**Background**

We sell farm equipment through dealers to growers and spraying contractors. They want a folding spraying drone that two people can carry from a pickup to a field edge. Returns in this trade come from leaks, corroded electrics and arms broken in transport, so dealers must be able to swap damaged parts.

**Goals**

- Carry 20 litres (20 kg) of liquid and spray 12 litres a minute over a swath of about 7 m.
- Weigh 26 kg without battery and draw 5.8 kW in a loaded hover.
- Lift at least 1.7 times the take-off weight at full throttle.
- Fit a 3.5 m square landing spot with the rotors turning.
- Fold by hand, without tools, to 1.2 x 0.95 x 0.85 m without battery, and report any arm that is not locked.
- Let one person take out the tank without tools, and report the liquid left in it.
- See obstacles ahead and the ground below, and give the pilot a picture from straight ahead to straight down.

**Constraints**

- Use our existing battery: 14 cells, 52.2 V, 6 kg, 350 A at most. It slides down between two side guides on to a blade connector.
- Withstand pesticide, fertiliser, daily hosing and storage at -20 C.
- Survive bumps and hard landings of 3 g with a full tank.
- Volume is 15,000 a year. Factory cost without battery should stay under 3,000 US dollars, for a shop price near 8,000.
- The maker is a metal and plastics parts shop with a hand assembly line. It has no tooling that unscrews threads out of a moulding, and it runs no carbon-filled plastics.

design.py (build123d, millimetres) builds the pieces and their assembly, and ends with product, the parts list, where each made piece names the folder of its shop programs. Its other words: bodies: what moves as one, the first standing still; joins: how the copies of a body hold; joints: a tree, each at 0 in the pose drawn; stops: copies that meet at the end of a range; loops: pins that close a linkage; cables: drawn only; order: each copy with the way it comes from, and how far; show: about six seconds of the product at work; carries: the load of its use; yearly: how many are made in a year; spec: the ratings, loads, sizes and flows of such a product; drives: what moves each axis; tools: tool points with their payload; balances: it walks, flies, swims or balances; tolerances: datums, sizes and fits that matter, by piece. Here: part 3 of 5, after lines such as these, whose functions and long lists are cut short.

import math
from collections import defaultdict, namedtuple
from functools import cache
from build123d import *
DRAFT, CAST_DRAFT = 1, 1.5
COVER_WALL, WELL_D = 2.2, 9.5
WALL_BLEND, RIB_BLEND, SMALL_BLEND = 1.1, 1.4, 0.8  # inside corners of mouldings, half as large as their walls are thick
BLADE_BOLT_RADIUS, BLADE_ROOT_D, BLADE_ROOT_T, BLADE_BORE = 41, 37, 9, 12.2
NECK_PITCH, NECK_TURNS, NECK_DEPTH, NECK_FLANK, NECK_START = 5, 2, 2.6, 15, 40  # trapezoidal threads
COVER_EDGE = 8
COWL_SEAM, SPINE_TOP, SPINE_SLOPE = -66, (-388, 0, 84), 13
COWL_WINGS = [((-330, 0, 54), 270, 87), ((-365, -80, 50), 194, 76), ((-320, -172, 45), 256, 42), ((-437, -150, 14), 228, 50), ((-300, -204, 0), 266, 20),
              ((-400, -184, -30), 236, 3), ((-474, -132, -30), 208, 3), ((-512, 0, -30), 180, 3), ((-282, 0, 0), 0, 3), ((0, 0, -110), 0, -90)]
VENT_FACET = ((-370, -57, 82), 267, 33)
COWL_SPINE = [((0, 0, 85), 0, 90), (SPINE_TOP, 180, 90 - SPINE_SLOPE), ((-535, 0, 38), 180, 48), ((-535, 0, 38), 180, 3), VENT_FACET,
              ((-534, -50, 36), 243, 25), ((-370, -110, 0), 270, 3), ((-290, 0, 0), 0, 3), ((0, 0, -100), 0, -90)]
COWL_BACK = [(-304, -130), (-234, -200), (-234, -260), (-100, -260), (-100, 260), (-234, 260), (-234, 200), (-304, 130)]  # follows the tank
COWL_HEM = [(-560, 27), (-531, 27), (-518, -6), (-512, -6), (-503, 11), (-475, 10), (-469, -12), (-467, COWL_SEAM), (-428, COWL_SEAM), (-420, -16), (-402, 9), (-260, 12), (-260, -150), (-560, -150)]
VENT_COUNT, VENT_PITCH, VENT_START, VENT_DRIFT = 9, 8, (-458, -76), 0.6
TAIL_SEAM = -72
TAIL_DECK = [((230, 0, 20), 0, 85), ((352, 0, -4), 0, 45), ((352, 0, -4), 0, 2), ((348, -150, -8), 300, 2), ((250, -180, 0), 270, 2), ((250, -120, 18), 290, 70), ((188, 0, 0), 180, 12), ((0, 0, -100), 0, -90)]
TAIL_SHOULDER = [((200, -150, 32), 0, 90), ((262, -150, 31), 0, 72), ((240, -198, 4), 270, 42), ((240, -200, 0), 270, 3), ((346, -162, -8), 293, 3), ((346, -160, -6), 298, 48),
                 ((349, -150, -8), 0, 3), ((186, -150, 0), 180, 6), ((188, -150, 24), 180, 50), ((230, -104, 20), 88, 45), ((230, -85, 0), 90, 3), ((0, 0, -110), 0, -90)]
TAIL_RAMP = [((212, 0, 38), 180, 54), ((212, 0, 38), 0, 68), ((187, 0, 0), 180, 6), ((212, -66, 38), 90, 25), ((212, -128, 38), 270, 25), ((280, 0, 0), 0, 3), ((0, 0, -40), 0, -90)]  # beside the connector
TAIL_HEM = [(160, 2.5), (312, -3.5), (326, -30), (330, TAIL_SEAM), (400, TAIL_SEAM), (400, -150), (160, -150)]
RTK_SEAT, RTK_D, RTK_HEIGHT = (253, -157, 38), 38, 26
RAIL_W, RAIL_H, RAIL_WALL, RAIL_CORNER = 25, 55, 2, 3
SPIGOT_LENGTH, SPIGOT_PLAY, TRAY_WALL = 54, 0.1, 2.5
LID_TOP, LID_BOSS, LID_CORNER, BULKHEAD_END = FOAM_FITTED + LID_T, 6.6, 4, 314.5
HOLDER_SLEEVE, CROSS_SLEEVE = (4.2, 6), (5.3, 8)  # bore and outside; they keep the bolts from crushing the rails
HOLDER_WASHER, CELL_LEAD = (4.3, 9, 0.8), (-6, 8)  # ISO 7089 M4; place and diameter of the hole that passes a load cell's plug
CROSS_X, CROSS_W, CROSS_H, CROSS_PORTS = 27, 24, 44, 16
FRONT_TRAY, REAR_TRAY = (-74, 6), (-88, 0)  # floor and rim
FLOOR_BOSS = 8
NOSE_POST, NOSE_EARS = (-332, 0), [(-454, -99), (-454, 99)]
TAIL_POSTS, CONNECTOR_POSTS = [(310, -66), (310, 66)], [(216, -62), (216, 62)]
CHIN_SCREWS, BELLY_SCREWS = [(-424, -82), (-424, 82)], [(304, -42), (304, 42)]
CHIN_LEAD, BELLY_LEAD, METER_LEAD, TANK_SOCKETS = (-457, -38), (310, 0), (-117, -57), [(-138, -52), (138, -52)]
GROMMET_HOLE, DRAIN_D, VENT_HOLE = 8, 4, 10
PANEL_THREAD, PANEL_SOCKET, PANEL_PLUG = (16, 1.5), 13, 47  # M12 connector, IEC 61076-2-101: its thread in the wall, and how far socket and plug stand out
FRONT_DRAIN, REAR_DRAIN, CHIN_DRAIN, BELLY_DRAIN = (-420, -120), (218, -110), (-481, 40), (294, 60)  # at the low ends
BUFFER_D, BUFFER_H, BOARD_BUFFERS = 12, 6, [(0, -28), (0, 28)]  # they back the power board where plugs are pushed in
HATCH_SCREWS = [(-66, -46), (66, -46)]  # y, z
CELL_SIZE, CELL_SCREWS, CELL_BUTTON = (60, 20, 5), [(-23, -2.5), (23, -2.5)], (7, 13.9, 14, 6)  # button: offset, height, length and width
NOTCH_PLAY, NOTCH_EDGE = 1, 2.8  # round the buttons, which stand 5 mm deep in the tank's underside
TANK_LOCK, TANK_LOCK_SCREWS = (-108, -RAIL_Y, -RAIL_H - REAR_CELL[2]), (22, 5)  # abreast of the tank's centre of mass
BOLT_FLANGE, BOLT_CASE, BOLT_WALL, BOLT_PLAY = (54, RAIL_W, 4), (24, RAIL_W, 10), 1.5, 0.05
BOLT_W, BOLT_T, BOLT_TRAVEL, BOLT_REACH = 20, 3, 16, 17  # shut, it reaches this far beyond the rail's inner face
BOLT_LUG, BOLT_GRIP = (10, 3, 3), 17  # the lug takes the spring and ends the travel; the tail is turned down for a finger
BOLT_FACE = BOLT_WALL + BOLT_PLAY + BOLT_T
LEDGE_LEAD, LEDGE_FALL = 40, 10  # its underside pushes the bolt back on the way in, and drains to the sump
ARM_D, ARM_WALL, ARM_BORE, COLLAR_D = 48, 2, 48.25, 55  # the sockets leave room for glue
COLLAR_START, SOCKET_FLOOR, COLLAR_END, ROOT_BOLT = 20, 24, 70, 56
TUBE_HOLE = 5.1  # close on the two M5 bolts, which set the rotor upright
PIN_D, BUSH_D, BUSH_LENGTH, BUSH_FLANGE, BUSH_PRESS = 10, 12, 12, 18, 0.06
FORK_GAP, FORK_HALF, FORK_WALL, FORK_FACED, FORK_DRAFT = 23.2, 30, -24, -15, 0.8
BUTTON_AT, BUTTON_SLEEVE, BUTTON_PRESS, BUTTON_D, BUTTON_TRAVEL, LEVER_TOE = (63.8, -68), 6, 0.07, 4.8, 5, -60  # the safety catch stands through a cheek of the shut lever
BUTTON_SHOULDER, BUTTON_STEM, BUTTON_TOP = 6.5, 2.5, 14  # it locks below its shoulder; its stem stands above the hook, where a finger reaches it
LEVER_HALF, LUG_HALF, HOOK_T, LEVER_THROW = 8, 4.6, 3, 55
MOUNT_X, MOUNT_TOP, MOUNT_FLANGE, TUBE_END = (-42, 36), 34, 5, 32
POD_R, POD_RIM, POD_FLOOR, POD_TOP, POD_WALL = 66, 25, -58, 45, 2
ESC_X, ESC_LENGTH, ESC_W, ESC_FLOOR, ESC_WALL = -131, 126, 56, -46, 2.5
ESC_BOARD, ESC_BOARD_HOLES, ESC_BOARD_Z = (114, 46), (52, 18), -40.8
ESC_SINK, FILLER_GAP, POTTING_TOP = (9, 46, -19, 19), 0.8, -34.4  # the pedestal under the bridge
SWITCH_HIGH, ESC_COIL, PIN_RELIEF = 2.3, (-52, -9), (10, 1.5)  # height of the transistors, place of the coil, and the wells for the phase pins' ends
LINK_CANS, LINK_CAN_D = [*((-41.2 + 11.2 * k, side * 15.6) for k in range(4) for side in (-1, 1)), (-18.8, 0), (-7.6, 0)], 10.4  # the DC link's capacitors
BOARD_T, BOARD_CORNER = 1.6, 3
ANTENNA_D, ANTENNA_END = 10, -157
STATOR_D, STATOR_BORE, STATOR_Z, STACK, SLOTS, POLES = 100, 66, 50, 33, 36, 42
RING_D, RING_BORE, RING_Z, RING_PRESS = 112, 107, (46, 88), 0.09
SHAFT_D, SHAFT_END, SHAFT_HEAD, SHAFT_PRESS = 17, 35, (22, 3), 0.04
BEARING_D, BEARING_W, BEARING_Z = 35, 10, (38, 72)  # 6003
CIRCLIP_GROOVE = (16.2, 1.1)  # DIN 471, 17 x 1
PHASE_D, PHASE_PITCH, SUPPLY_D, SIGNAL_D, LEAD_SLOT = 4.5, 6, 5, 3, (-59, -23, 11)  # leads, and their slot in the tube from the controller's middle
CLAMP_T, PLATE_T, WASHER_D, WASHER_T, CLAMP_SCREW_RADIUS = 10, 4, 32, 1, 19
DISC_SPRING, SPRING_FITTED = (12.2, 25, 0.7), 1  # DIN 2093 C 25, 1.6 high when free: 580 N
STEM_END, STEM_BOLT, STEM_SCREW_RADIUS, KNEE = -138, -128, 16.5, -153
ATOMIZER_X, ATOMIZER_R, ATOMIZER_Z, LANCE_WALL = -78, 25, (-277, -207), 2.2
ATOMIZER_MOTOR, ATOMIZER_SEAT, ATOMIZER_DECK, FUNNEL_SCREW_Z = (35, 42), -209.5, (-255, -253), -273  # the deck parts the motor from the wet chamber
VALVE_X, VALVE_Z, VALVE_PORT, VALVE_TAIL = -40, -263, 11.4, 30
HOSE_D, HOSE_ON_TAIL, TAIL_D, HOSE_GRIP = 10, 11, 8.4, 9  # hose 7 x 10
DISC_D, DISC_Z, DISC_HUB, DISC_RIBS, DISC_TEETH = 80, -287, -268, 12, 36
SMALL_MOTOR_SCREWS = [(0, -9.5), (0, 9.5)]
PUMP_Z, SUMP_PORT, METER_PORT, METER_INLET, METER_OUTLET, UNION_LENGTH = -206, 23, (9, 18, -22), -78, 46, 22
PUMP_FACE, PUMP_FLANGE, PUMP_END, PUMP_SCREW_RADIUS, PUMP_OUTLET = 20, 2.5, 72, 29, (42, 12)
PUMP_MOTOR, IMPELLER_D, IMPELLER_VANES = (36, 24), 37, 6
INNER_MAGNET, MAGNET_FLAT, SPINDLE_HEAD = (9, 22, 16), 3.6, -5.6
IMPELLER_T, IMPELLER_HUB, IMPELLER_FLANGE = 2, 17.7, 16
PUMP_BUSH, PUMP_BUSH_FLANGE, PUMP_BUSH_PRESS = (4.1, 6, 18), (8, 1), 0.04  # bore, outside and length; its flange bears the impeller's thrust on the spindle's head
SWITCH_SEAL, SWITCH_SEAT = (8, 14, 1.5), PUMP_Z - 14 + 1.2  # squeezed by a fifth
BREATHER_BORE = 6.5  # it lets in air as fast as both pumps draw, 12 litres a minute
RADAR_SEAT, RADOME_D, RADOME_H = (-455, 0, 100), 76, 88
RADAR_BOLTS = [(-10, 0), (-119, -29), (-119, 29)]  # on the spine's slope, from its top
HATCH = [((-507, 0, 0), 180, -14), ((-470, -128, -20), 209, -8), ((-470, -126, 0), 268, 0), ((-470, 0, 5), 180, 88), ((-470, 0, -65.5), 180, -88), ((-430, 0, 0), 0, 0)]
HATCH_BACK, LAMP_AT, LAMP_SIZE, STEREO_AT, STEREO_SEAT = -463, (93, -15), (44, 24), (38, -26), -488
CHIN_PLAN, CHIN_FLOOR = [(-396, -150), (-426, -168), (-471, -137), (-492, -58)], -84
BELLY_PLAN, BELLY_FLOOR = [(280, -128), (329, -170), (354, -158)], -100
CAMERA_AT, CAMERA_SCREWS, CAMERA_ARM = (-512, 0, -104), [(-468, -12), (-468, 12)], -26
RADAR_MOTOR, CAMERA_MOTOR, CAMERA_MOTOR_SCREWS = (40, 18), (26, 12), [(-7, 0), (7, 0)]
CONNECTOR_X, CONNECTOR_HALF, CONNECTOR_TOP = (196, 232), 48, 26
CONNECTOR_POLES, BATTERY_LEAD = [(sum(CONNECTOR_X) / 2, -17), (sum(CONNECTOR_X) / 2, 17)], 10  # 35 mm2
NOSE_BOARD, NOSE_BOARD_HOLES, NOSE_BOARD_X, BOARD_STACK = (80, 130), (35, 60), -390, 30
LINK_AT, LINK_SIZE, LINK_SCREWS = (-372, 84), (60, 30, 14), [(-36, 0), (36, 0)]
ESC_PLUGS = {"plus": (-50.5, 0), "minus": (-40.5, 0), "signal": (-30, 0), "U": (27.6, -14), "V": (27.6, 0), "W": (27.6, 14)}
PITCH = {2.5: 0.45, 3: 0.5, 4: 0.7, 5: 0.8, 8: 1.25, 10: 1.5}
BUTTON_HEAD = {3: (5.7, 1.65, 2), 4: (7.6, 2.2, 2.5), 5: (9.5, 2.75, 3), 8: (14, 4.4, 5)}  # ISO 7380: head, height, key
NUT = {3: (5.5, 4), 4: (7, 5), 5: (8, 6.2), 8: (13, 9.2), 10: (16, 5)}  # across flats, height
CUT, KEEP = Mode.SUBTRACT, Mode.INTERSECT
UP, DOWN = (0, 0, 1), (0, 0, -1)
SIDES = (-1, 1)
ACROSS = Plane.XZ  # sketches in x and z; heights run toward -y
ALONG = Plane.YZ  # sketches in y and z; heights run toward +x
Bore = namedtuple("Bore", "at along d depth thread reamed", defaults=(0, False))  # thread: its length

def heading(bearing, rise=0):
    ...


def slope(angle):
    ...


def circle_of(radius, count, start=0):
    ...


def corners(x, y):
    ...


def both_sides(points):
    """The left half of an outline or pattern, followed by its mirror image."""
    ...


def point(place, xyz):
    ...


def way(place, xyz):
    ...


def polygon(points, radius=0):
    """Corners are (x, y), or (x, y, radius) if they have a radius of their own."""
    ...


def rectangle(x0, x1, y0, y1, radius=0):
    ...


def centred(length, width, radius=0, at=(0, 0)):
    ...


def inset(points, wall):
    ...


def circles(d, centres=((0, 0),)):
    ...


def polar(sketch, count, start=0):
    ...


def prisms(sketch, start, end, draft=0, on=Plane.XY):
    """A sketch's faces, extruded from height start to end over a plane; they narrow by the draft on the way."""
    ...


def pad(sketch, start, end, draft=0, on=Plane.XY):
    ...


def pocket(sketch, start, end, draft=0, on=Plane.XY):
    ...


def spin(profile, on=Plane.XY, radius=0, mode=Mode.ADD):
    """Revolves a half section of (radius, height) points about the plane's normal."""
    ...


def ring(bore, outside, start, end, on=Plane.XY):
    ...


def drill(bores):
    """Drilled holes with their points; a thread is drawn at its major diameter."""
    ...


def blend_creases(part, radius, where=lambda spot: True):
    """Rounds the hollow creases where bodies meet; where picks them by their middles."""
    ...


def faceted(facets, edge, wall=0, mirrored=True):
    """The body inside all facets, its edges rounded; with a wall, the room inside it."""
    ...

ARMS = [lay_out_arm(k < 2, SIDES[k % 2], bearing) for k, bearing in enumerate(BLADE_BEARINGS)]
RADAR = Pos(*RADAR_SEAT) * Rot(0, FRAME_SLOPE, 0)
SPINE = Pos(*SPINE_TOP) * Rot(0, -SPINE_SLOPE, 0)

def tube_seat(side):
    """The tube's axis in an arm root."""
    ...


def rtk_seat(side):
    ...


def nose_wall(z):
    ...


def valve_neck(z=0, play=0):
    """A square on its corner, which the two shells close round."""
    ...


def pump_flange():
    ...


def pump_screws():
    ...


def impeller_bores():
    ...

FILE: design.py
@cache
def make_impeller(machined=True):
    """Moulded through its magnet, which a flat drives and a flange keeps on."""
    r, bore, z, magnet = IMPELLER_D / 2, PUMP_BUSH[1] / 2, -IMPELLER_T, make_impeller_magnet()
    with BuildPart() as part:
        spin([(bore - 0.3, z), (r, z), (r - 0.1, 0), (IMPELLER_FLANGE / 2, 0), (IMPELLER_FLANGE / 2, INNER_MAGNET[2]), (IMPELLER_FLANGE / 2 - 0.1, IMPELLER_HUB), (bore - 0.5, IMPELLER_HUB)])
        add(magnet, mode=CUT)
        pad(polar(polygon([(6, 0), (12, 3), (15, 9), (13.4, 9.6), (10.8, 4.3), (5.4, 1.6)], 0.5), IMPELLER_VANES), z + 0.5, z - 8.8, DRAFT)
        blend_creases(part, SMALL_BLEND, lambda spot: spot.Z < z / 2)
        pocket(circles(PUMP_BUSH_FLANGE[0] + 0.3), z, z + PUMP_BUSH_FLANGE[1], DRAFT)
        if machined:
            drill(impeller_bores())
    return part.part

@cache
def make_pump_can():
    z = PUMP_FACE + PUMP_FLANGE
    with BuildPart() as part:
        pad(pump_flange(), z, z + PUMP_FLANGE, 2)
        pad(circles(45), z + 1, PUMP_END + 2.5, CAST_DRAFT)
        pad(polar(rectangle(18, 25.5, -1.6, 1.6), 8, 22.5), z + 1, PUMP_END - 2, DRAFT)  # cooling ribs
        pocket(circles(41), z, PUMP_END, CAST_DRAFT)
        pocket(circles(3.4, pump_screws()), z, z + PUMP_FLANGE)
        pocket(circles(3.4, SMALL_MOTOR_SCREWS) + circles(6, [(12, 0)]), PUMP_END, PUMP_END + 2.5)
    return part.part


# ---------------------------------------------------------------- covers
def screw_wells(spots, mouth, seat, skin, on=Plane.XY):
    """Sinks wells for M4 screws into a cover, from its skin to their seats on the frame."""
    depth, inward = abs(seat - mouth), math.copysign(1, seat - mouth)
    d, floor = WELL_D + 2 * depth * slope(DRAFT), seat - inward * COVER_WALL
    add([well & skin for well in prisms(circles(d + 4, spots), mouth, seat, DRAFT, on)])
    for spot in spots:
        spin([(0, mouth), (d / 2, mouth), (WELL_D / 2, floor, SMALL_BLEND), (0, floor)], Plane(on.location * Pos(*spot)), mode=CUT)
    pocket(circles(4.5, spots), floor, seat, on=on)


def off_hem(hem):
    """Picks a cover's creases, but for the corners of its hem."""
    return lambda spot: all(math.dist((spot.X, spot.Z), corner) > 0.1 for corner in hem)


@cache
def cowl_body(wall=0):
    with BuildPart() as part:
        add([faceted(COWL_WINGS, COVER_EDGE, wall), faceted(COWL_SPINE, COVER_EDGE, wall)])
        pocket(polygon([(x - 2 - 1.2 * wall, y) for x, y in COWL_BACK]), 100, -120, DRAFT)
    return part.part


def vent_recess(vents):
    """A shallow frame round the slots on the spine's left flank."""
    origin, normal = Vector(VENT_FACET[0]), heading(*VENT_FACET[1:])
    first, last = (Vector(x, y, (origin - Vector(x, y)).dot(normal) / normal.Z) for x, y in (vents[0], vents[-1]))
    return prisms(centred(88, 29, 5), 0.2, -0.6, 62, Plane((first + last) / 2, last - first, normal))[0]


@cache
def make_cowl():
    outside, skin, room = cowl_body(), cowl_body(COVER_WALL / 2), cowl_body(COVER_WALL)
    vents = [(VENT_START[0] + k * VENT_PITCH, VENT_START[1] + k * VENT_DRIFT) for k in range(VENT_COUNT)]
    with BuildPart() as part:
        add(outside)
        add(room, mode=CUT)
        pocket(polygon(COWL_HEM), -300, 300, on=ACROSS)
        screw_wells([NOSE_POST], 86, FRONT_TRAY[1] + LID_TOP, skin)
        add([boss & skin for boss in prisms(circles(7.8, NOSE_EARS), 40, FRONT_TRAY[1], 0.55)])
        blend_creases(part, WALL_BLEND, off_hem(COWL_HEM))
        pocket(circles(2.8, NOSE_EARS), FRONT_TRAY[1], FRONT_TRAY[1] + 21, 0.55)
        add([vent_recess(vents), vent_recess(vents).mirror(Plane.XZ)], mode=CUT)
        pocket([centred(4.6, 12, 1.2, at) for at in both_sides(vents)], 90, 20, 0.55)
        pocket(circles(4.2, [point(SPINE, (x, y, -1))[:2] for x, y in RADAR_BOLTS]) + circles(24, [(RADAR_SEAT[0] - 6, 0)]), 40, 90)
    return part.part


@cache
def tail_body(wall=0):
    shoulder, ramp = faceted(TAIL_SHOULDER, COVER_EDGE, wall, mirrored=False), faceted(TAIL_RAMP, COVER_EDGE / 2, wall, mirrored=False)
    with BuildPart() as part:
        add(faceted(TAIL_DECK, COVER_EDGE, wall))
        for swelling in (shoulder, ramp):
            add([swelling, swelling.mirror(Plane.XZ)])
        for side in SIDES:
            spin([(0, -34), (36.2 - wall, -34), (26 - 0.7 * wall, -wall), (0, -wall)], Plane(rtk_seat(side)))
    return part.part


@cache
def make_tail_cover():
    outside, skin, room = tail_body(), tail_body(COVER_WALL / 2), tail_body(COVER_WALL)
    with BuildPart() as part:
        add(outside)
        add(room, mode=CUT)
        pocket(polygon(TAIL_HEM), -300, 300, on=ACROSS)
        screw_wells(TAIL_POSTS, 20, REAR_TRAY[1] + LID_TOP, skin)
        blend_creases(part, WALL_BLEND, off_hem(TAIL_HEM))
        pocket(rectangle(150, CONNECTOR_X[1] + 1.5, -CONNECTOR_HALF - 1.5, CONNECTOR_HALF + 1.5, 3), 30, -5, DRAFT)
        pocket(circles(11.5, [point(rtk_seat(side), (0, 0, -1))[:2] for side in SIDES]), 25, 45)
    return part.part


def hatch_body(wall=0):
    return faceted(HATCH, 6, wall)


def hatch_seat():
    return nose_wall(HATCH_SCREWS[0][1] + 6)


@cache
def make_front_hatch():
    skin, (y, z) = hatch_body(COVER_WALL / 2), STEREO_AT
    with BuildPart() as part:
        add(hatch_body())
        add(hatch_body(COVER_WALL), mode=CUT)
        split(bisect_by=ALONG.offset(HATCH_BACK), keep=Keep.BOTTOM)
        screw_wells(HATCH_SCREWS, -505, hatch_seat(), skin, ALONG)
        add([boss & skin for boss in prisms(circles(7, [(-y / 2, z), (y / 2, z)]), -505, STEREO_SEAT, DRAFT, ALONG)])
        pocket(circles(2.3, [(-y / 2, z), (y / 2, z)]), STEREO_SEAT, STEREO_SEAT - 9.5, on=ALONG)
        pocket(circles(17.5, [(-y, z), (y, z)]), -510, -490, DRAFT, ALONG)
        pocket([centred(LAMP_SIZE[0] + 1, LAMP_SIZE[1] + 1, 8.5, (side * LAMP_AT[0], LAMP_AT[1])) for side in SIDES], -510, -468, 0.55, ALONG)
    return part.part


def pan_body(front, wall=0):
    plan, rim, floor = (CHIN_PLAN, COWL_SEAM, CHIN_FLOOR) if front else (BELLY_PLAN, TAIL_SEAM, BELLY_FLOOR)
    return prisms(polygon(inset(both_sides(plan), wall), 12 - wall), rim - 0.5, floor + wall, 14)[0]


def pan_relief(front):
    """The rim steps down where the frame passes over it."""
    edge, back, rim, seat = (CHIN_PLAN[1][0] - 4, 1, COWL_SEAM, FRONT_TRAY[0]) if front else (BELLY_PLAN[1][0] - 3, -1, TAIL_SEAM, REAR_TRAY[0])
    return polygon([(edge, rim), (edge + 4 * back, seat - 0.3), (edge + 100 * back, seat - 0.3), (edge + 100 * back, rim)])


def lower_cover(front):
    """A shallow pan under an end frame; it closes the gap to the upper cover's skirt."""
    floor, seat, screws = (CHIN_FLOOR, FRONT_TRAY[0], CHIN_SCREWS) if front else (BELLY_FLOOR, REAR_TRAY[0], BELLY_SCREWS)
    with BuildPart() as part:
        add(pan_body(front))
        add(pan_body(front, COVER_WALL), mode=CUT)
        pocket(pan_relief(front), -200, 200, on=ACROSS)
        pad(circles(9, screws), floor + 1, seat, DRAFT)
        pocket(circles(4.8, screws), seat, floor, 0.6)
        if front:
            pad(circles(7, CAMERA_SCREWS), floor + 1, floor + 9, DRAFT)
            pocket(circles(2.3, CAMERA_SCREWS), floor, floor + 9)
        blend_creases(part, WALL_BLEND, lambda spot: spot.Z < floor + COVER_WALL + 1)
        pocket(circles(8, [CHIN_LEAD if front else BELLY_LEAD]), floor, floor + COVER_WALL)  # sensor lead
        pocket(circles(DRAIN_D, [CHIN_DRAIN if front else BELLY_DRAIN]), floor, floor + COVER_WALL)
    return part.part


def make_nose_pan():
    return lower_cover(True)


def make_tail_pan():
    return lower_cover(False)


def radar_bores():
    at = RADAR.inverse() * SPINE
    return [Bore(point(at, (x, y, 0)), way(at, UP), 3.4, 3.5) for x, y in RADAR_BOLTS]


@cache
def make_radar_base(machined=True):
    slant, r = Plane(RADAR.inverse() * SPINE), RADOME_D / 2
    with BuildPart() as part:
        pad(polygon([(-47, -47, 24), (22, -47, 45), (66, -12, 14), (66, 12, 14), (22, 47, 45), (-47, 47, 24)]), -60, 5, CAST_DRAFT)
        split(bisect_by=slant.offset(3), keep=Keep.BOTTOM)
        spin([(0, -60), (r + 4.5, -60), (r + 1, 0), (r - 2.1, 0), (r - 2.3, 5), (0, 5)])
        split(bisect_by=slant)
        spin([(0, -60), (r + 2, -60), (r - 1.4, -2.5), (r - 4.5, -2.5), (r - 4.8, 2.5), (0, 2.5)], mode=CUT)
        pocket(circles(3.4, SMALL_MOTOR_SCREWS) + circles(8), 2.5, 5)
        if machined:
            drill(radar_bores())
    return part.part


@cache
def make_radome():
    r = RADOME_D / 2
    with BuildPart() as part:
        spin([(r - 2, 0), (r, 0), (r - 1, RADOME_H, 4), (0, RADOME_H), (0, RADOME_H - 2), (r - 3, RADOME_H - 2, 2)])
    return part.part


def camera_bores():
    return [Bore((x, y, CHIN_FLOOR), DOWN, 3.2, 4) for x, y in CAMERA_SCREWS]


def camera_arm_outline(wall=0):
    x, _, z = CAMERA_AT
    top, rear = CHIN_FLOOR - wall, x + 56 - wall
    return polygon([(x - 18 + wall, z + 16 - wall, 15 - wall), (x - 18 + wall, z - 20 + wall, 15 - wall), (rear, z - 6 + wall, 14 - wall), (rear, top, 4 - wall), (x + 22, top, 8 - wall)])


@cache
def make_camera_arm(machined=True):
    x, _, z = CAMERA_AT
    with BuildPart() as part:
        pad(camera_arm_outline(), -CAMERA_ARM + 8, -CAMERA_ARM, 0.55, ACROSS)
        pocket(camera_arm_outline(2.4), -CAMERA_ARM + 8, -CAMERA_ARM + 3, 2, ACROSS)
        pad(rectangle(x + 35, x + 51, CHIN_FLOOR - 3.65, CHIN_FLOOR - 0.08), -CAMERA_ARM + 1, -19, 0.55, ACROSS)
        pocket(circles(3.4, [(x - 7, z), (x + 7, z)]) + circles(5, [(x, z)]), -CAMERA_ARM, -CAMERA_ARM + 3, on=ACROSS)
        if machined:
            drill(camera_bores())
    return part.part


# ---------------------------------------------------------------- bought parts
def revolved(profile):
    with BuildPart() as part:
        spin(profile)
    return part.part


def annulus(bore, outside, length):
    return revolved([(bore / 2, 0), (outside / 2, 0), (outside / 2, length), (bore / 2, length)])


def hexagon(flats):
    return polygon(circle_of(flats / math.sqrt(3), 6))


@cache
def make_button_screw(d, length):
    head, high, key = BUTTON_HEAD[d]
    with BuildPart() as part:
        spin([(0, -length), (0.4 * d, -length), (d / 2, 0.1 * d - length), (d / 2, 0), (head / 2, 0), (head / 2, 0.2 * high), (0.36 * head, high, 0.4 * d), (0, high)])
        pocket(hexagon(key), high, 0.4 * high)
    return part.part


@cache
def make_tapping_screw(d, length):
    head, high = 1.9 * d, 0.82 * d
    with BuildPart() as part:
        spin([(0, -length), (0.1 * d, -length), (d / 2, 0.8 * d - length), (d / 2, 0), (head / 2, 0), (head / 2, high, 0.4 * d), (0, high)])
        pocket(polar(centred(d, 0.22 * d), 4)[:2], high, 0.4 * high)
    return part.part


@cache
def make_nut(d):
    flats, high = NUT[d]
    with BuildPart() as part:
        pad(hexagon(flats), 0, 0.75 * high)
        pad(circles(0.92 * flats), 0, high)
        pocket(circles(d), 0, high)
    return part.part


def make_tube_bolt():
    with BuildPart() as part:
        spin([(0, -65), (2, -65), (2.5, -64.5), (2.5, 0), (4.25, 0), (4.25, 5, 0.5), (0, 5)])
        pocket(hexagon(4), 5, 2.3)
    return part.part


def pin(d, length, bore=0):
    """As fitted in its hole; a spring pin is 0.25 to 0.5 mm larger when free."""
    r = (d + 0.012) / 2
    return revolved([(bore / 2, 0), (0.8 * r, 0), (r, 0.1 * d), (r, length - 0.1 * d), (0.8 * r, length), (bore / 2, length)])


def make_catch_pin():
    return pin(6, 2 * FORK_HALF, 3)


def make_lever_pin():
    return pin(5, 2 * LEVER_HALF, 3.1)


def make_guide_pin():
    return pin(4, 24)


def make_fold_pin():
    r, length = PIN_D / 2 - 0.01, 2 * FORK_HALF
    with BuildPart() as part:
        spin([(0, -length - 13), (4, -length - 13), (4, -length), (r, -length), (r, 0), (8, 0), (8, 7, 1), (0, 7)])
        pocket(hexagon(5), 7, 3)
    return part.part


def make_fold_bush():
    r = PIN_D / 2 + 0.02
    return revolved([(r, 1 - BUSH_LENGTH), (BUSH_D / 2 - 0.4, 1 - BUSH_LENGTH), ((BUSH_D + BUSH_PRESS) / 2, 1.8 - BUSH_LENGTH), ((BUSH_D + BUSH_PRESS) / 2, 0), (BUSH_FLANGE / 2, 0), (BUSH_FLANGE / 2, 1), (r, 1)])


def make_button_sleeve():
    r, bore = (BUTTON_SLEEVE + BUTTON_PRESS) / 2, BUTTON_D / 2 + 0.03
    return revolved([(0, -LUG_HALF), (r - 0.3, -LUG_HALF), (r, 0.3 - LUG_HALF), (r, LUG_HALF), (bore, LUG_HALF), (bore, BUTTON_TRAVEL - 3), (bore + 0.3, BUTTON_TRAVEL - 3), (bore + 0.3, -4), (0, -4)])


def make_latch_button():
    """Its spring lies inside it."""
    r, stem, low = BUTTON_D / 2, BUTTON_STEM / 2, BUTTON_TRAVEL - 4
    return revolved([(0, low), (r + 0.3, low), (r + 0.3, low + 1), (r, low + 1), (r, BUTTON_SHOULDER), (stem, BUTTON_SHOULDER + (r - stem) * slope(30)), (stem, BUTTON_TOP, 0.5), (0, BUTTON_TOP)])


def make_lock_sensor():
    return revolved([(0, -18), (3.25, -18), (3.25, 0, 0.5), (0, 0)])


def make_arm_tube(arm):
    """Bought cut, slotted and drilled for its own arm."""
    with BuildPart() as part:
        ring(ARM_D - 2 * ARM_WALL, ARM_D, SOCKET_FLOOR - arm.length, TUBE_END, ALONG)
        pocket(circles(TUBE_HOLE), -ARM_D, ARM_D)
        pocket(circles(TUBE_HOLE, [(ROOT_BOLT, 0)]), -ARM_D, ARM_D, on=Plane(arm.pod.inverse() * arm.hinge * tube_seat(arm.side)))
        pocket([rectangle(ESC_X + LEAD_SLOT[0], ESC_X + LEAD_SLOT[1], -LEAD_SLOT[2], LEAD_SLOT[2], 8), rectangle(MOUNT_X[0] - 46, MOUNT_X[0] - 1, -11, 11, 8)], 0, -ARM_D)
    return part.part


def make_bearing_inner():
    return annulus(SHAFT_D, 22.8, BEARING_W)


def make_bearing_outer():
    return revolved([(11.45, 0.3), (14.6, 0.3), (14.6, 0), (BEARING_D / 2, 0, 0.3), (BEARING_D / 2, BEARING_W, 0.3), (14.6, BEARING_W), (14.6, BEARING_W - 0.3), (11.45, BEARING_W - 0.3)])


def make_circlip():
    with BuildPart() as part:
        pad([*circles(19.9, [(0, 0.5)]), rectangle(-5, 5, -11.4, -6, 1)], 0, 1)
        pocket([*circles(CIRCLIP_GROOVE[0]), rectangle(-1.6, 1.6, -13, 0), *circles(1.7, [(-3.3, -9.6), (3.3, -9.6)])], 0, 1)
    return part.part


def stator_teeth():
    return polar(rectangle(STATOR_BORE / 2 + 1, STATOR_D / 2 - 1, -2, 2), SLOTS)


def make_stator_core():
    r = STATOR_D / 2
    with BuildPart() as part:
        with BuildSketch(Plane.XY.offset(STATOR_Z)):
            Circle(STATOR_BORE / 2 + 3.5)
            add(stator_teeth() + polar(rectangle(r - 1.5, r - 0.1, -3.3, 3.3), SLOTS))
            Circle(STATOR_BORE / 2 + 0.03, mode=CUT)
        extrude(amount=STACK)
    return part.part


def make_stator_winding():
    r, yoke = STATOR_D / 2, STATOR_BORE / 2 + 3.6
    coil = prisms(polygon([(yoke, -2.9), (r - 1.6, -3.9), (r - 1.6, 3.9), (yoke, 2.9)]), STATOR_Z - 3.5, STATOR_Z + STACK + 3.5)[0] - prisms(stator_teeth()[0], STATOR_Z, STATOR_Z + STACK)[0]
    with BuildPart() as part:
        ring(2 * yoke + 2, 2 * yoke + 9, STATOR_Z - 5, STATOR_Z - 3)  # phase links
        add(polar(coil, SLOTS))
    return part.part


def make_magnet_set():
    inner, outer = STATOR_D / 2 + 0.5, RING_BORE / 2 - 0.03
    with BuildPart() as part:
        ring(2 * inner, 2 * outer, STATOR_Z - 2, STATOR_Z + STACK)
        pocket(polar(rectangle(inner - 1, outer + 1, -0.7, 0.7), POLES, 2), STATOR_Z, STATOR_Z + STACK)
    return part.part


def make_blade_washer():
    return annulus(BLADE_BORE, WASHER_D, WASHER_T)


def make_disc_spring():
    """As fitted."""
    bore, outside, t = DISC_SPRING
    return revolved([(outside / 2 - 1, 0), (outside / 2, 0), (outside / 2, t), (bore / 2 + 1, SPRING_FITTED), (bore / 2, SPRING_FITTED), (bore / 2, SPRING_FITTED - t)])


def make_rivet_nut():
    """As set in the rail's wall."""
    w = RAIL_WALL
    return revolved([(1.85, 0.8), (4, 0.8), (4, 0), (2.5, 0), (2.5, -w), (3.4, -w), (3.4, -w - 1.2, 0.5), (2.45, -w - 1.2), (2.45, -6.9), (1.5, -6.9), (1.5, -3.2), (1.85, -3.2)])


def make_rubber_buffer():
    return revolved([(0, 0), (BUFFER_D / 2, 0), (4.65, BUFFER_H, 1.8), (0, BUFFER_H)])


def make_switch_seal():
    return annulus(*SWITCH_SEAL)


def make_hose_end():
    """The length of hose that lies on a tail, under its ear clip; the tail's tip is at z = 0."""
    with BuildPart() as part:
        pad(circles(HOSE_ON_TAIL), 0, -HOSE_GRIP)
        pad([*circles(HOSE_ON_TAIL + 1), rectangle(4, 8, -1.8, 1.8, 1)], 0.5 - HOSE_GRIP, 5.5 - HOSE_GRIP)
        pocket(circles(TAIL_D - 0.05), 0, -HOSE_GRIP)
    return part.part


def make_hose_union():
    return revolved([(3, 0), (6, 0), (6, 9), (9, 9, 1), (9, -4, 1), (7, -4), (7, -UNION_LENGTH, 1), (3, -UNION_LENGTH)])


def make_gap_filler():
    """Dispensed wet; the board spreads it as it is screwed down."""
    with BuildPart() as part:
        pad(rectangle(*ESC_SINK, 2), ESC_BOARD_Z - FILLER_GAP, ESC_BOARD_Z)
        pocket(circles(PIN_RELIEF[0], [ESC_PLUGS[phase] for phase in "UVW"]), ESC_BOARD_Z, ESC_BOARD_Z - FILLER_GAP)
    return part.part


def make_potting():
    """It buries the board; only the cans and the sealed plugs stand out. What runs under the board and between its flat parts is left undrawn"""
    with BuildPart() as part:
        pad(centred(ESC_LENGTH - 2 * ESC_WALL, ESC_W - 2 * ESC_WALL, 3.5), -0.5, ESC_BOARD_Z + BOARD_T, CAST_DRAFT)
        split(bisect_by=Plane.XY.offset(POTTING_TOP), keep=Keep.BOTTOM)
        pocket(circles(LINK_CAN_D, LINK_CANS) + circles(9, [spot for name, spot in ESC_PLUGS.items() if name != "signal"]) + [centred(8.2, 11, at=ESC_PLUGS["signal"])], ESC_BOARD_Z, POTTING_TOP)
        pocket(centred(ESC_BOARD[0] - 2, ESC_BOARD[1] - 1, 2), ESC_BOARD_Z, ESC_BOARD_Z + BOARD_T + SWITCH_HIGH + 0.1)
        pocket(centred(6.6, 6.6, at=ESC_COIL), ESC_BOARD_Z, POTTING_TOP - 1)
    return part.part


def make_antenna():
    with BuildPart() as part:
        spin([(0, POD_FLOOR), (20.5, POD_FLOOR), (20, POD_FLOOR - 6), (7, POD_FLOOR - 9), (ANTENNA_D / 2, POD_FLOOR - 20), (ANTENNA_D / 2, ANTENNA_END, 3), (0, ANTENNA_END)])
        pocket(circles(3, circle_of(STEM_SCREW_RADIUS, 2, 45)), POD_FLOOR, POD_FLOOR - 5)
    return part.part


def make_small_stator(size, screws=SMALL_MOTOR_SCREWS):
    """The fixed part of a sealed outrunner, with its bearings; it stands on its mounting face."""
    r, high = size[0] / 2, size[1]
    with BuildPart() as part:
        spin([(0, 0), (r - 1, 0), (r - 1, 5.5), (r - 3, 5.5), (r - 3, high - 2.2), (2.55, high - 2.2), (2.55, 1), (0, 1)])
        pocket(circles(3, screws), 0, 5)
    return part.part


def bell(size):
    r, high = size[0] / 2, size[1]
    spin([(0, 1.1), (2.5, 1.1), (2.5, high - 2), (r - 2.6, high - 2), (r - 2.6, 6), (r, 6), (r, high), (0, high)])


def make_atomizer_rotor():
    shoulder = ATOMIZER_SEAT - DISC_HUB
    with BuildPart() as part:
        bell(ATOMIZER_MOTOR)
        pad(circles(8), ATOMIZER_MOTOR[1], shoulder)
        pad(circles(5), shoulder, shoulder + 10)
        pocket([centred(2, 6, at=(side * 3, 0)) for side in SIDES], shoulder, shoulder + 10)
    return part.part


def make_pump_rotor():
    with BuildPart() as part:
        bell(PUMP_MOTOR)
        pad(circles(5.03), PUMP_MOTOR[1], PUMP_MOTOR[1] + 4)
        pocket(centred(2, 6, at=(3, 0)), PUMP_MOTOR[1], PUMP_MOTOR[1] + 4)
    return part.part


def make_drive_magnet():
    with BuildPart() as part:
        spin([(2.5, 0), (18, 0), (18, 24), (14, 24), (14, 4), (2.5, 4)])
        pad(centred(2, 6, at=(3, 0)), 0, 4)
    return part.part


def make_cross_sleeve():
    return annulus(*CROSS_SLEEVE, RAIL_W)


def make_holder_sleeve():
    return annulus(*HOLDER_SLEEVE, RAIL_W)


def make_holder_washer():
    return annulus(*HOLDER_WASHER)


def make_grommet():
    r, t = GROMMET_HOLE / 2, TRAY_WALL / 2 + 0.05
    return revolved([(r - 2, -t - 1.5), (r - 0.3, -t - 1.5), (r + 0.8, -t), (r, -t), (r, t), (r + 1.5, t), (r + 1.5, t + 1.5, 1), (r - 2, t + 1.5)])


def make_panel_socket():
    with BuildPart() as part:
        pad(hexagon(19), 0, 5)
        pad(circles(PANEL_THREAD[0]), 0, -9)
        pad(circles(14.5), 5, PANEL_SOCKET)
        pocket(circles(12), PANEL_SOCKET, PANEL_SOCKET - 8)
    return part.part


def make_panel_nut():
    with BuildPart() as part:
        pad(hexagon(19), 0, 3)
        pocket(circles(PANEL_THREAD[0]), 0, 3)
    return part.part


def make_tank_plug():
    z = PANEL_SOCKET
    return revolved([(0, z - 7), (6, z - 7), (6, z), (7.5, z), (7.5, z + 10), (6.8, z + 10), (6.5, PANEL_PLUG - 8), (4.5, PANEL_PLUG), (0, PANEL_PLUG)])


def make_link_module():
    """Its base lies on the bay's floor, which takes its heat."""
    with BuildPart() as part:
        pad(centred(*LINK_SIZE[:2], 2), 0.05 - FLOOR_BOSS, LINK_SIZE[2] - FLOOR_BOSS)
        pad(centred(2 * LINK_SCREWS[1][0] + 8, 10, 3), 0, 1.5)
        pocket(circles(3.4, LINK_SCREWS), 0, 1.5)
    return part.part


@cache
def make_impeller_magnet():
    bore, outside, length = INNER_MAGNET
    with BuildPart() as part:
        with BuildSketch():
            Circle(outside / 2)
            Circle(bore / 2, mode=CUT)
            add(rectangle(MAGNET_FLAT, bore, -bore / 2, bore / 2))
        extrude(amount=length)
    return part.part


def make_impeller_bush():
    (bore, outside, length), (flange, t) = PUMP_BUSH, PUMP_BUSH_FLANGE
    r = (outside + PUMP_BUSH_PRESS) / 2
    return revolved([(bore / 2, 0), (flange / 2, 0), (flange / 2, t), (r, t), (r, length - 0.8), (r - 0.4, length), (bore / 2, length)])


def make_pump_spindle():
    return revolved([(0, SPINDLE_HEAD), (3.5, SPINDLE_HEAD), (3.5, -4.1), (2.01, -4.1), (2.01, 21.5), (0, 21.5)])


def make_pump_seal():
    with BuildPart() as part:
        Torus(23, 1)
    return part.part


def make_radar_scanner():
    with BuildPart() as part:
        bell(RADAR_MOTOR)
        pad(circles(62), RADAR_MOTOR[1], RADAR_MOTOR[1] + 3)
        pad(centred(12, 58, 2), RADAR_MOTOR[1] + 3, RADOME_H - 12)  # antenna array
    return part.part


def make_camera_head():
    """z runs along the tilt axis, from the motor's mounting face; the lens looks along -x."""
    start, middle = CAMERA_MOTOR[1], -CAMERA_ARM + 2
    with BuildPart() as part:
        bell(CAMERA_MOTOR)
        pad(centred(30, 28, 7), start, 2 * middle - start)
        spin([(0, 10), (11, 10), (11, 22), (9, 22), (8, 20), (0, 21)], Plane((0, 0, middle), z_dir=(-1, 0, 0)))
        pad(circles(22), 2 * middle - start, 2 * middle - start + 5, 15)
    return part.part


def make_drip_valve():
    """Its spout opens downward, beside the disc's hub."""
    wall, mouth = ATOMIZER_X + ATOMIZER_R - VALVE_X, ATOMIZER_X + 12 - VALVE_X
    with BuildPart() as part:
        spin([(0, -9), (8.5, -9, 2), (8.5, 8), (10, 8), (10, 19, 1), (TAIL_D / 2, 19), (TAIL_D / 2, VALVE_TAIL), (0, VALVE_TAIL)])
        pad(circles(7.8), mouth - 4, 0, on=ALONG)
        pad(valve_neck(), wall - 4, wall + 1, on=ALONG)
        for x in (wall - 5.4, wall + 0.1):
            pad(circles(13.6), x, x + 2, on=ALONG)
        pocket(circles(5.2), mouth - 2.8, 2, on=ALONG)
        pocket(circles(4.8, [(mouth, 0)]), 0, -5)
        pocket(circles(5.6), -3, VALVE_TAIL)
    return part.part


def make_level_switch():
    return revolved([(0, -15), (4, -15), (4, 0), (7, 0), (7, 48), (4, 48), (4, 72), (11, 72, 2), (11, 92, 2), (4, 92), (4, 100), (0, 100)])


def make_sump_strainer():
    with BuildPart() as part:
        ring(14.2, 38.8, 0, 1)
        pocket(polar(rectangle(8.5, 17, -0.6, 0.6), 20), 0, 1)
    return part.part


def snap_in_vent(bore):
    return revolved([(bore / 2, -5), (4.6, -5), (5.5, -2.9), (5.5, -2.6), (5, -2.6), (5, 0), (8, 0), (7, 2), (bore / 2, 2)])


def make_cap_vent():
    return snap_in_vent(2)


def make_tank_breather():
    """The rubber valve in its bore is left undrawn"""
    return snap_in_vent(BREATHER_BORE)


def make_load_cell():
    with BuildPart() as part:
        pad(centred(*CELL_SIZE[:2], 2), 0, CELL_SIZE[2])
        pad(centred(*CELL_BUTTON[2:], 2, (0, CELL_BUTTON[0])), CELL_SIZE[2], CELL_BUTTON[1])
        fillet(part.edges().group_by(Axis.Z)[-1], NOTCH_EDGE - NOTCH_PLAY)
        pocket(centred(30, 30), 0, 1)
        pocket(circles(3.8, CELL_SCREWS), 0, CELL_SIZE[2])
    return part.part


def make_tank_bolt_case():
    """The spring and the hold-back catch inside it are left undrawn"""
    roof = BOLT_FACE + BOLT_PLAY
    with BuildPart() as part:
        pad(centred(*BOLT_FLANGE[:2], 3), 0, BOLT_FLANGE[2])
        pad(centred(*BOLT_CASE[:2]), 0, BOLT_CASE[2])
        pocket(centred(BOLT_W + 2 * BOLT_PLAY, BOLT_CASE[1]), BOLT_WALL, roof)
        pocket(centred(BOLT_W, BOLT_LUG[1] + BOLT_TRAVEL), roof, BOLT_CASE[2] - BOLT_WALL)
        pocket(circles(3.8, corners(*TANK_LOCK_SCREWS)), 0, BOLT_FLANGE[2])
    return part.part


def make_tank_bolt():
    """Shut. The nose is bevelled on the side that the tank comes from."""
    tail, nose, back, end, bevel = -RAIL_W / 2 - BOLT_T, RAIL_W / 2 + BOLT_REACH, BOLT_FACE - BOLT_T, BOLT_FACE + BOLT_GRIP, BOLT_T - 1
    section = [(tail - BOLT_T, back, 2 * BOLT_T), (nose - bevel * slope(LEDGE_LEAD), back), (nose, back + bevel), (nose, BOLT_FACE, 0.5), (tail, BOLT_FACE, BOLT_T), (tail, end, 1), (tail - BOLT_T, end, 1)]
    with BuildPart() as part:
        pad(polygon(section), -BOLT_W / 2, BOLT_W / 2, on=ALONG)
        pad(centred(*BOLT_LUG[:2], at=(0, BOLT_TRAVEL / 2)), BOLT_FACE, BOLT_FACE + BOLT_LUG[2])
    return part.part

def make_flow_meter():
    x, y, z = METER_PORT
    with BuildPart() as part:
        pad(centred(CROSS_W, 100, 4), 0, -4)
        pad(centred(32, 68, 6), -4, -66)
        for side in SIDES:
            pad(circles(12, [(x, side * y)]), -60, METER_INLET)
            pad(circles(TAIL_D, [(x, z)]), side * y, side * METER_OUTLET, on=ACROSS)
            pocket(circles(5.8, [(x, z)]), side * y, side * METER_OUTLET, on=ACROSS)
        pocket(circles(6, [(x, -y), (x, y)]), METER_INLET, z + 4)
        pocket(circles(4.5, [(0, -42), (0, 42)]), 0, -4)
    return part.part


def make_connector_housing():
    x0, x1 = CONNECTOR_X
    with BuildPart() as part:
        pad(rectangle(x0, x1, -CONNECTOR_HALF, CONNECTOR_HALF, 4), LID_TOP, CONNECTOR_TOP, 2)
        pad(centred(18, 140, 5, (CONNECTOR_POSTS[0][0], 0)), LID_TOP, LID_TOP + 4)
        pocket(rectangle(x0 + 5, x1 - 5, 6 - CONNECTOR_HALF, CONNECTOR_HALF - 6, 2), CONNECTOR_TOP, CONNECTOR_TOP - 6)
        pocket(circles(4.5, CONNECTOR_POSTS), LID_TOP, LID_TOP + 4)
        pocket(circles(BATTERY_LEAD, CONNECTOR_POLES), LID_TOP, CONNECTOR_TOP)
    return part.part


def make_connector_blades():
    """One pole: three blades on a bus bar."""
    with BuildPart() as part:
        pad(centred(20, 26), 0, 2)
        for y in (-10, 0, 10):
            pad(polygon([(-9, 2), (9, 2), (9, 18, 3), (-9, 18, 3)]), y - 0.8, y + 0.8, on=ACROSS)
    return part.part


def make_satellite_antenna():
    return revolved([(0, -12), (5, -12), (5, 0), (RTK_D / 2, 0), (RTK_D / 2 - 0.5, RTK_HEIGHT, 3), (0, RTK_HEIGHT)])


def make_lower_radar():
    with BuildPart() as part:
        pad(centred(16, 100, 5), 0, -3)
        pad(centred(46, 66, 9), 0, -26, 4)
        pocket(circles(4.5, [(0, y) for _, y in BELLY_SCREWS]), 0, -3)
    return part.part


def make_stereo_camera():
    y = STEREO_AT[0]
    with BuildPart() as part:
        pad(centred(2 * y + 22, 20, 5), 0, 5, on=ALONG)
        for side in SIDES:
            spin([(0, 12), (8.3, 12), (8.3, -16), (6.5, -16), (6, -14.5), (0, -15.5)], ALONG.shift_origin((0, side * y, 0)))
        pocket(circles(3.2, [(-y / 2, 0), (y / 2, 0)]), 0, 5, on=ALONG)
    return part.part


def make_lamp():
    with BuildPart() as part:
        pad(centred(LAMP_SIZE[0] + 0.2, LAMP_SIZE[1] + 0.2, 8.1), -520, -470, on=ALONG)
        split(bisect_by=Plane((-495, 0, 0), z_dir=heading(209)), keep=Keep.BOTTOM)
    return part.part


def make_board_pillar():
    with BuildPart() as part:
        pad(hexagon(5.5), 0, BOARD_STACK)
        pad(circles(3), 0, -8)
        pocket(circles(3), BOARD_STACK, BOARD_STACK - 8)
    return part.part


# ---------------------------------------------------------------- parts list
BLACK, GREY, COATED, ANODISED = "#1b1c1e plastic", "#a2a8ad plastic", "#1b1c1e paint", "black anodised"
NYLON, CAST = "PA6-GF30", "aluminium A380"
BLADE_GRADE = "PPS-GF40"
MADE = {
    ("aluminium 6063-T6", COATED): ["Side rail", "Cross member"],
    ("aluminium 6061-T6", COATED): ["Landing hoop"],
    ("aluminium 6061-T6", "aluminium"): ["Bearing spacer", "Inner spacer", "Bearing retainer"],
    ("aluminium 6061-T6", ANODISED): ["Upper clamp"],
    ("aluminium 7075-T6", ANODISED): ["Lower clamp"],
    (CAST, COATED): ["Front frame", "Rear frame", "Left arm root", "Right arm root", "Latch lever", "Motor mount", "Motor base", "Bell cap", "Controller case", "Pump can",
                     "Front left socket", "Front right socket", "Rear left socket", "Rear right socket"],
    ("aluminium 5052-H32", ANODISED): ["Nose lid", "Tail lid"],
    ("foam", "black rubber"): ["Nose gasket", "Tail gasket"],
    (CAST, "#44484b paint"): ["Radar base"],
    ("stainless steel 304", "stainless steel"): ["Latch hook"],
    ("stainless steel 303", "stainless steel"): ["Blade sleeve", "Latch eccentric"],
    ("stainless steel 420", "stainless steel"): ["Motor shaft"],
    ("mild steel S235", COATED): ["Rotor ring"],
    (BLADE_GRADE, "#4b4e53 plastic"): ["CW blade", "CCW blade"],
    (NYLON, BLACK): ["Stowage bracket", "Tank guide", "Left battery guide", "Right battery guide",
                     "Controller saddle", "Fan cover", "Left lance shell", "Right lance shell", "Feed funnel", "Camera arm"],
    ("PA6", BLACK): ["Pod cup", "Pod collar"],
    ("PA6", "#4b4e53 plastic"): ["Hub cap"],
    ("TPU", "black rubber"): ["Arm clip", "Lance stem", "Motor grommet", "Tube grommet", "Nose seal", "Tail seal", "Hatch seal"],
    ("acetal (POM)", BLACK): ["Spray disc", "Impeller"],
    ("HDPE", "#e7e3d0 plastic"): ["Tank"],
    ("PP", "#4a4644 plastic"): ["Tank cap", "Filler strainer"],
    ("PP", BLACK): ["Sump"],
    ("PP-GF30", BLACK): ["Pump casing", "Pump cup", "Sump nut"],
    ("rubber FKM", "black rubber"): ["Cap gasket", "Sump gasket"],
    ("PC-ABS", GREY): ["Cowl", "Tail cover", "Nose pan", "Tail pan"],
    ("PC-ABS", "#303236 plastic"): ["Front hatch"],
    ("ASA", "#929c9e plastic"): ["Radome"],
    ("FR4", "green plastic"): ["Controller board", "Power board", "Avionics board", "Spray board"],
}
PIECES = {name: {"folder": name.lower().replace(" ", "_"), "material": material, "finish": finish} for (material, finish), names in MADE.items() for name in names}


def thread(male, d, start, end, pitch=None):
    return {"male": male, "d": d, "pitch": pitch or PITCH[d], "from": start, "to": end}


def tapped(spots, start, end):
    return [thread(False, 3, (x, y, start), (x, y, end)) for x, y in spots]


def bought(name, material, finish, grams, threads=()):
    return {"bought": name, "material": material, "finish": finish, "grams": grams} | ({"threads": threads} if threads else {})


STATOR = "wound frameless motor stator 100 x 33, 36 slots, 48 KV, 52 V 4000 W"
ATOMIZER_DRIVE = "sealed brushless outrunner motor 3542, 330 KV, 52 V 500 W, long shaft"
PUMP_DRIVE = "brushless outrunner motor 3110, 190 KV, 52 V 100 W"
RADAR_UNIT = "24 GHz scanning radar unit with direct-drive motor, encoder and slip ring, 12 V 12 W"
CAMERA_UNIT = "12 MP gimbal camera with tilt motor and encoder, 12 V 4 W"
COUPLING = "magnetic coupling 36 x 22, 8 poles, 0.3 N m"
SAFETY_CATCH = "press-in spring plunger 6 x 9, stepped pin 4.8 and 2.5, travel 5, 4 to 10 N"
SPRING_BOLT = "spring-loaded flat slam bolt 20 x 3, stainless in an aluminium case, with hold-back, travel 16, 4 to 10 N"
CONNECTOR = "potted battery blade connector 60 V 350 A, with panel seal and leads"
PIECES |= {
    **{f"{arm.name.capitalize()} tube": bought(f"carbon fibre tube 48 x 2, cut and drilled for the {arm.name} arm", "carbon fibre", "#2a2b2e plastic", 345 if arm.front else 335) for arm in ARMS},
    "Fold pin": bought("shoulder screw 10 x 60, M8, ISO 7379, class 12.9, zinc flake", "alloy steel 42CrMo4", "zinc steel", 52, [thread(True, 8, (0, 0, -2 * FORK_HALF), (0, 0, -2 * FORK_HALF - 13))]),
    "Fold bush": bought("flanged composite bush 10 x 12 x 12, flange 18, PTFE on bronze, 250 MPa", "phosphor bronze", "bronze", 4),
    "Button sleeve": bought(SAFETY_CATCH, "stainless steel 304", "stainless steel", 0.6),
    "Latch button": bought(SAFETY_CATCH, "stainless steel 304", "stainless steel", 0.9),
    "Cross sleeve": bought("aluminium spacer 5.3 x 8 x 25", "aluminium 6061-T6", "aluminium", 1.9),
    "Holder sleeve": bought("aluminium spacer 4.2 x 6 x 25", "aluminium 6061-T6", "aluminium", 1),
    "Holder washer": {"bought": "ISO7089 M4", "material": "stainless steel 304"},
    "Grommet": bought("sealing grommet for an 8 mm hole in a 2.5 mm wall", "rubber EPDM", "black rubber", 0.4),
    "Panel socket": bought("sealed circular connector M12 A, 5 pins, panel, front mount, 60 V 4 A", "brass C360", "nickel", 16,
                           [thread(True, PANEL_THREAD[0], (0, 0, -1), (0, 0, -9), PANEL_THREAD[1]), thread(False, 12, (0, 0, PANEL_SOCKET), (0, 0, PANEL_SOCKET - 8), 1)]),
    "Panel nut": bought("panel nut M16 x 1.5", "brass C360", "nickel", 3, [thread(False, PANEL_THREAD[0], (0, 0, 0), (0, 0, 3), PANEL_THREAD[1])]),
    "Tank plug": bought("moulded circular cable plug M12 A, 5 pins, 60 V 4 A", "PBT-GF30", BLACK, 14, [thread(True, 12, (0, 0, PANEL_SOCKET), (0, 0, PANEL_SOCKET - 7), 1)]),
    "Link module": bought("2.4 and 5.8 GHz control and video link, 7 km, two Ethernet camera ports, 12 V 6 W", "aluminium 6061-T6", ANODISED, 45),
    "Tube bolt": {"bought": "ISO4762 M5x65", "material": "stainless steel 304"},
    "Catch pin": bought("coiled spring pin ISO 8748 6 x 60, heavy duty, hardened", "stainless steel 420", "stainless steel", 10),
    "Lever pin": bought("coiled spring pin ISO 8750 5 x 16, standard duty, hardened", "stainless steel 420", "stainless steel", 1.5),
    "Guide pin": bought("centre-grooved pin ISO 8742 4 x 24, zinc-nickel plated", "free-cutting steel 11SMnPb30", "zinc steel", 2.4),
    "Rivet nut": bought("blind rivet nut M3, flat head, sheet 0.5-2, steel", "zinc steel", "zinc steel", 0.9, tapped([(0, 0)], -3.2, -6.9)) | {"set": True},
    "Rubber buffer": bought("stick-on polyurethane bumper, 12 across, 6 high, 70 Shore A", "polyurethane rubber", "black rubber", 0.6),
    "Disc spring": bought("stainless Belleville spring washer 25 x 12.2 x 0.7, free height 1.6", "stainless spring steel 301", "stainless steel", 2),
    "Switch seal": bought("flat rubber sealing washer 8 x 14 x 1.5", "rubber FKM", "black rubber", 0.3),
    "Hose end": bought("hose clip with one ear, 12.3, on hose 7 x 10", "rubber FKM", "#b9bcb8 rubber", 1.5),  # the clip is stainless steel
    "Lock sensor": bought("inductive proximity sensor 6.5 x 18, range 4 mm, 12 V", "stainless steel 304", "stainless steel", 6),
    "Bearing inner": {"bought": "BEARING 6003"},
    "Bearing outer": {"bought": "BEARING 6003"},
    "Circlip": bought("shaft circlip DIN 471 17 x 1, groove 16.2 x 1.1", "spring steel", "blackened spring steel", 0.8),
    "Stator core": bought(STATOR, "electrical steel M270-35A", "steel", 690),
    "Stator winding": bought(STATOR, "copper", "copper", 330),
    "Magnet set": bought("frameless motor rotor magnets, 42 NdFeB arcs in their carrier, 101 x 107", "NdFeB", "nickel", 200),
    "Blade washer": bought("PTFE-faced stainless thrust washer 12.2 x 32 x 1", "stainless steel 316", "dark grey plastic", 4.5),
    "Gap filler": bought("two-part liquid thermal gap filler, 3.5 W/mK", "silicone", "grey rubber", 3.5),
    "Potting": bought("two-part silicone potting compound, 1 W/mK", "silicone", "black rubber", 42),
    "Antenna": bought("2.4 and 5.8 GHz rod antenna with flange and brass inserts", "TPU", BLACK, 25, tapped(circle_of(STEM_SCREW_RADIUS, 2, 45), POD_FLOOR, POD_FLOOR - 5)),
    "Atomizer stator": bought(ATOMIZER_DRIVE, "aluminium and steel", ANODISED, 95, tapped(SMALL_MOTOR_SCREWS, 0, 5)),
    "Atomizer rotor": bought(ATOMIZER_DRIVE, "stainless steel 304", "stainless steel", 70, [thread(True, 5, (0, 0, ATOMIZER_SEAT - DISC_HUB + 1), (0, 0, ATOMIZER_SEAT - DISC_HUB + 10))]),
    "Drip valve": bought("diaphragm anti-drip elbow valve, 8 mm hose tail", "PA6", BLACK, 12),
    "Pump stator": bought(PUMP_DRIVE, "aluminium and steel", ANODISED, 60, tapped(SMALL_MOTOR_SCREWS, 0, 5)),
    "Pump rotor": bought(PUMP_DRIVE, "aluminium and steel", "grey anodised", 40),
    "Drive magnet": bought(COUPLING, "steel with NdFeB magnets", "nickel", 85),
    "Impeller magnet": bought(COUPLING, "PPS-GF40 round NdFeB magnets", "dark grey plastic", 31),
    "Impeller bush": bought("flanged carbon-graphite pump bush 4 x 6 x 18, flange 8, resin-impregnated", "carbon graphite", "dark grey plastic", 0.5),
    "Pump spindle": bought("ceramic pump spindle 4 x 27 with thrust head", "alumina", "white plastic", 1.5),
    "Pump seal": {"bought": "ORING 44x2", "material": "rubber FKM"},
    "Level switch": bought("reed float level switch M8, 12 V", "PP", "white plastic", 12, [thread(True, 8, (0, 0, -1), (0, 0, -15))]),
    "Sump strainer": bought("slotted strainer disc 39 x 14", "stainless steel 316", "stainless steel", 6),
    "Cap vent": bought("push-in membrane vent 10 mm", "PP", "#4a4644 plastic", 1),
    "Tank breather": bought("snap-in tank breather 10 mm with two-way FKM umbrella valve, 15 L/min of air at 5 mbar", "PP", "#4a4644 plastic", 1),
    "Load cell": bought("low-profile load cell 30 kg, 2 mV/V", "aluminium 6061-T6", ANODISED, 18),
    "Tank bolt case": bought(SPRING_BOLT, "aluminium 6061-T6", ANODISED, 17),
    "Tank bolt": bought(SPRING_BOLT, "stainless steel 304", "blackened steel", 30),
    "Flow meter": bought("twin electromagnetic flow meter 12 L/min, 12 V 1 W", "PP-GF30", BLACK, 160,
                         [thread(True, 12, (METER_PORT[0], side * METER_PORT[1], METER_INLET + 11), (METER_PORT[0], side * METER_PORT[1], METER_INLET), 1) for side in SIDES]),
    "Hose union": bought("hand-tight hose union M12 x 1 with seal, shut when parted, for hose 7 x 10", "acetal (POM)", BLACK, 7, [thread(False, 12, (0, 0, 9), (0, 0, 0), 1)]),
    "Battery connector": bought(CONNECTOR, "PA6-GF30 V0", "#8d9093 plastic", 110),
    "Connector blades": bought(CONNECTOR, "copper", "copper", 22),
    "Satellite antenna": bought("RTK helix antenna 38 x 26, M10 stud", "ASA", "#929c9e plastic", 28, [thread(True, 10, (0, 0, -1), (0, 0, -12))]),
    "Lower radar": bought("downward and rearward radar module, 12 V 4 W", "ASA", BLACK, 110),
    "Stereo camera": bought("stereo camera module, 76 mm base, 12 V 3 W", "aluminium 6061-T6", ANODISED, 55),
    "Radar motor": bought(RADAR_UNIT, "aluminium and steel", ANODISED, 60, tapped(SMALL_MOTOR_SCREWS, 0, 5)),
    "Radar scanner": bought(RADAR_UNIT, "aluminium 6061-T6", "aluminium", 130),
    "Camera motor": bought(CAMERA_UNIT, "aluminium and steel", ANODISED, 16, tapped(CAMERA_MOTOR_SCREWS, 0, 5)),
    "Camera head": bought(CAMERA_UNIT, "aluminium 6061-T6", "#44484b paint", 42),
    "Lamp": bought("sealed LED lamp 44 x 24, 12 V 5 W", "aluminium 6061-T6", "#3a3330 plastic", 40),
}


# ---------------------------------------------------------------- where each copy goes, in the order of assembly
PLACES, BODIES = defaultdict(list), defaultdict(list, frame=[])
JOINS, JOINTS, STOPS, LOOPS, DRIVES = [], [], [], [], []
FLIP = Rot(180, 0, 0)


class Bench:
    """A sub-assembly. Places and directions are given in its own coordinates."""

    def __init__(self, name, body, at):
        self.name, self.body, self.at, self.steps = name, body, at, []

    def copy(self, piece, place=Pos(), body=None):
        PLACES[piece].append(self.at * place)
        name = f"{piece}-{len(PLACES[piece])}"
        BODIES[body or self.body].append(name)
        return name

    def step(self, names, come, travel):
        self.steps.append({"put": names} | ({"from": way(self.at, come), "travel": travel} if self.steps else {}))

    def put(self, piece, place=Pos(), come=UP, travel=60, body=None, **joins):
        name = self.copy(piece, place, body)
        self.step([name], come, travel)
        JOINS.extend([name, other, how] for how, other in joins.items())
        return name

    def pour(self, piece, on):
        name = self.copy(piece)
        self.steps.append({"put": [name], "in_place": "poured"})
        JOINS.append([name, on, "glue"])

    def unit(self, fixed, moving, body, place, come=UP, travel=60):
        names = [self.copy(fixed, place), self.copy(moving, place, body)]
        self.step(names, come, travel)
        return names

    def fasten(self, piece, spots, come, travel):
        self.step([self.copy(piece, Plane(tuple(spot), z_dir=tuple(come)).location) for spot in spots], come, travel)

    def screws(self, d, length, spots, come=UP, sunk=0):
        """Whole sizes are button heads with a thread-locking patch; the others cut their own thread."""
        name, standard = (f"Screw M{d}x{length}", f"ISO7380 M{d}x{length}") if d in BUTTON_HEAD else (f"Tapping screw {d}x{length}", f"TAPPING {d}x{length}")
        PIECES[name] = {"bought": standard, "material": "stainless steel 304"}
        self.fasten(name, spots, come, length + sunk + 3)

    def nuts(self, d, spots, come=DOWN, travel=14):
        PIECES[f"Nut M{d}"] = {"bought": f"{'ISO4035' if d == 10 else 'ISO10511'} M{d}", "material": "stainless steel 304"}
        self.fasten(f"Nut M{d}", spots, come, travel)

    def hose_end(self, tail, tip, come):
        self.put("Hose end", Plane(tip, z_dir=come).location, come, HOSE_GRIP + 2, clamp=tail)

    def fit(self, other, come=UP, travel=100):
        first = not self.steps
        self.steps += [{"group": other.name, "steps": other.steps}, {"put": [f"@{other.name}"]} | ({} if first else {"from": way(self.at, come), "travel": travel})]

    def screw_on(self, centre, come):
        """What was put last turns on to a neck of the tank."""
        path = [way(self.at, Vector(come) * length) for length in (4 * NECK_PITCH, 100)]
        self.steps[-1] = {"put": self.steps[-1]["put"], "path": path, "lead": NECK_PITCH, "at": point(self.at, centre)}


def level(spots, z):
    return [(x, y, z) for x, y in spots]


def hinge(name, on, place, **words):
    """A joint about the place's z; it moves the body of the same name."""
    JOINTS.append({"name": name, "type": "hinge", "on": on, "moves": name, "at": point(place, (0, 0, 0)), "axis": way(place, UP), **words})


def driven(name, on, place, by, rated, peak, rpm, **words):
    hinge(name, on, place, **words)
    DRIVES.append({"joint": name, "by": by, "rated": rated, "peak": peak, "speed": 6 * rpm})
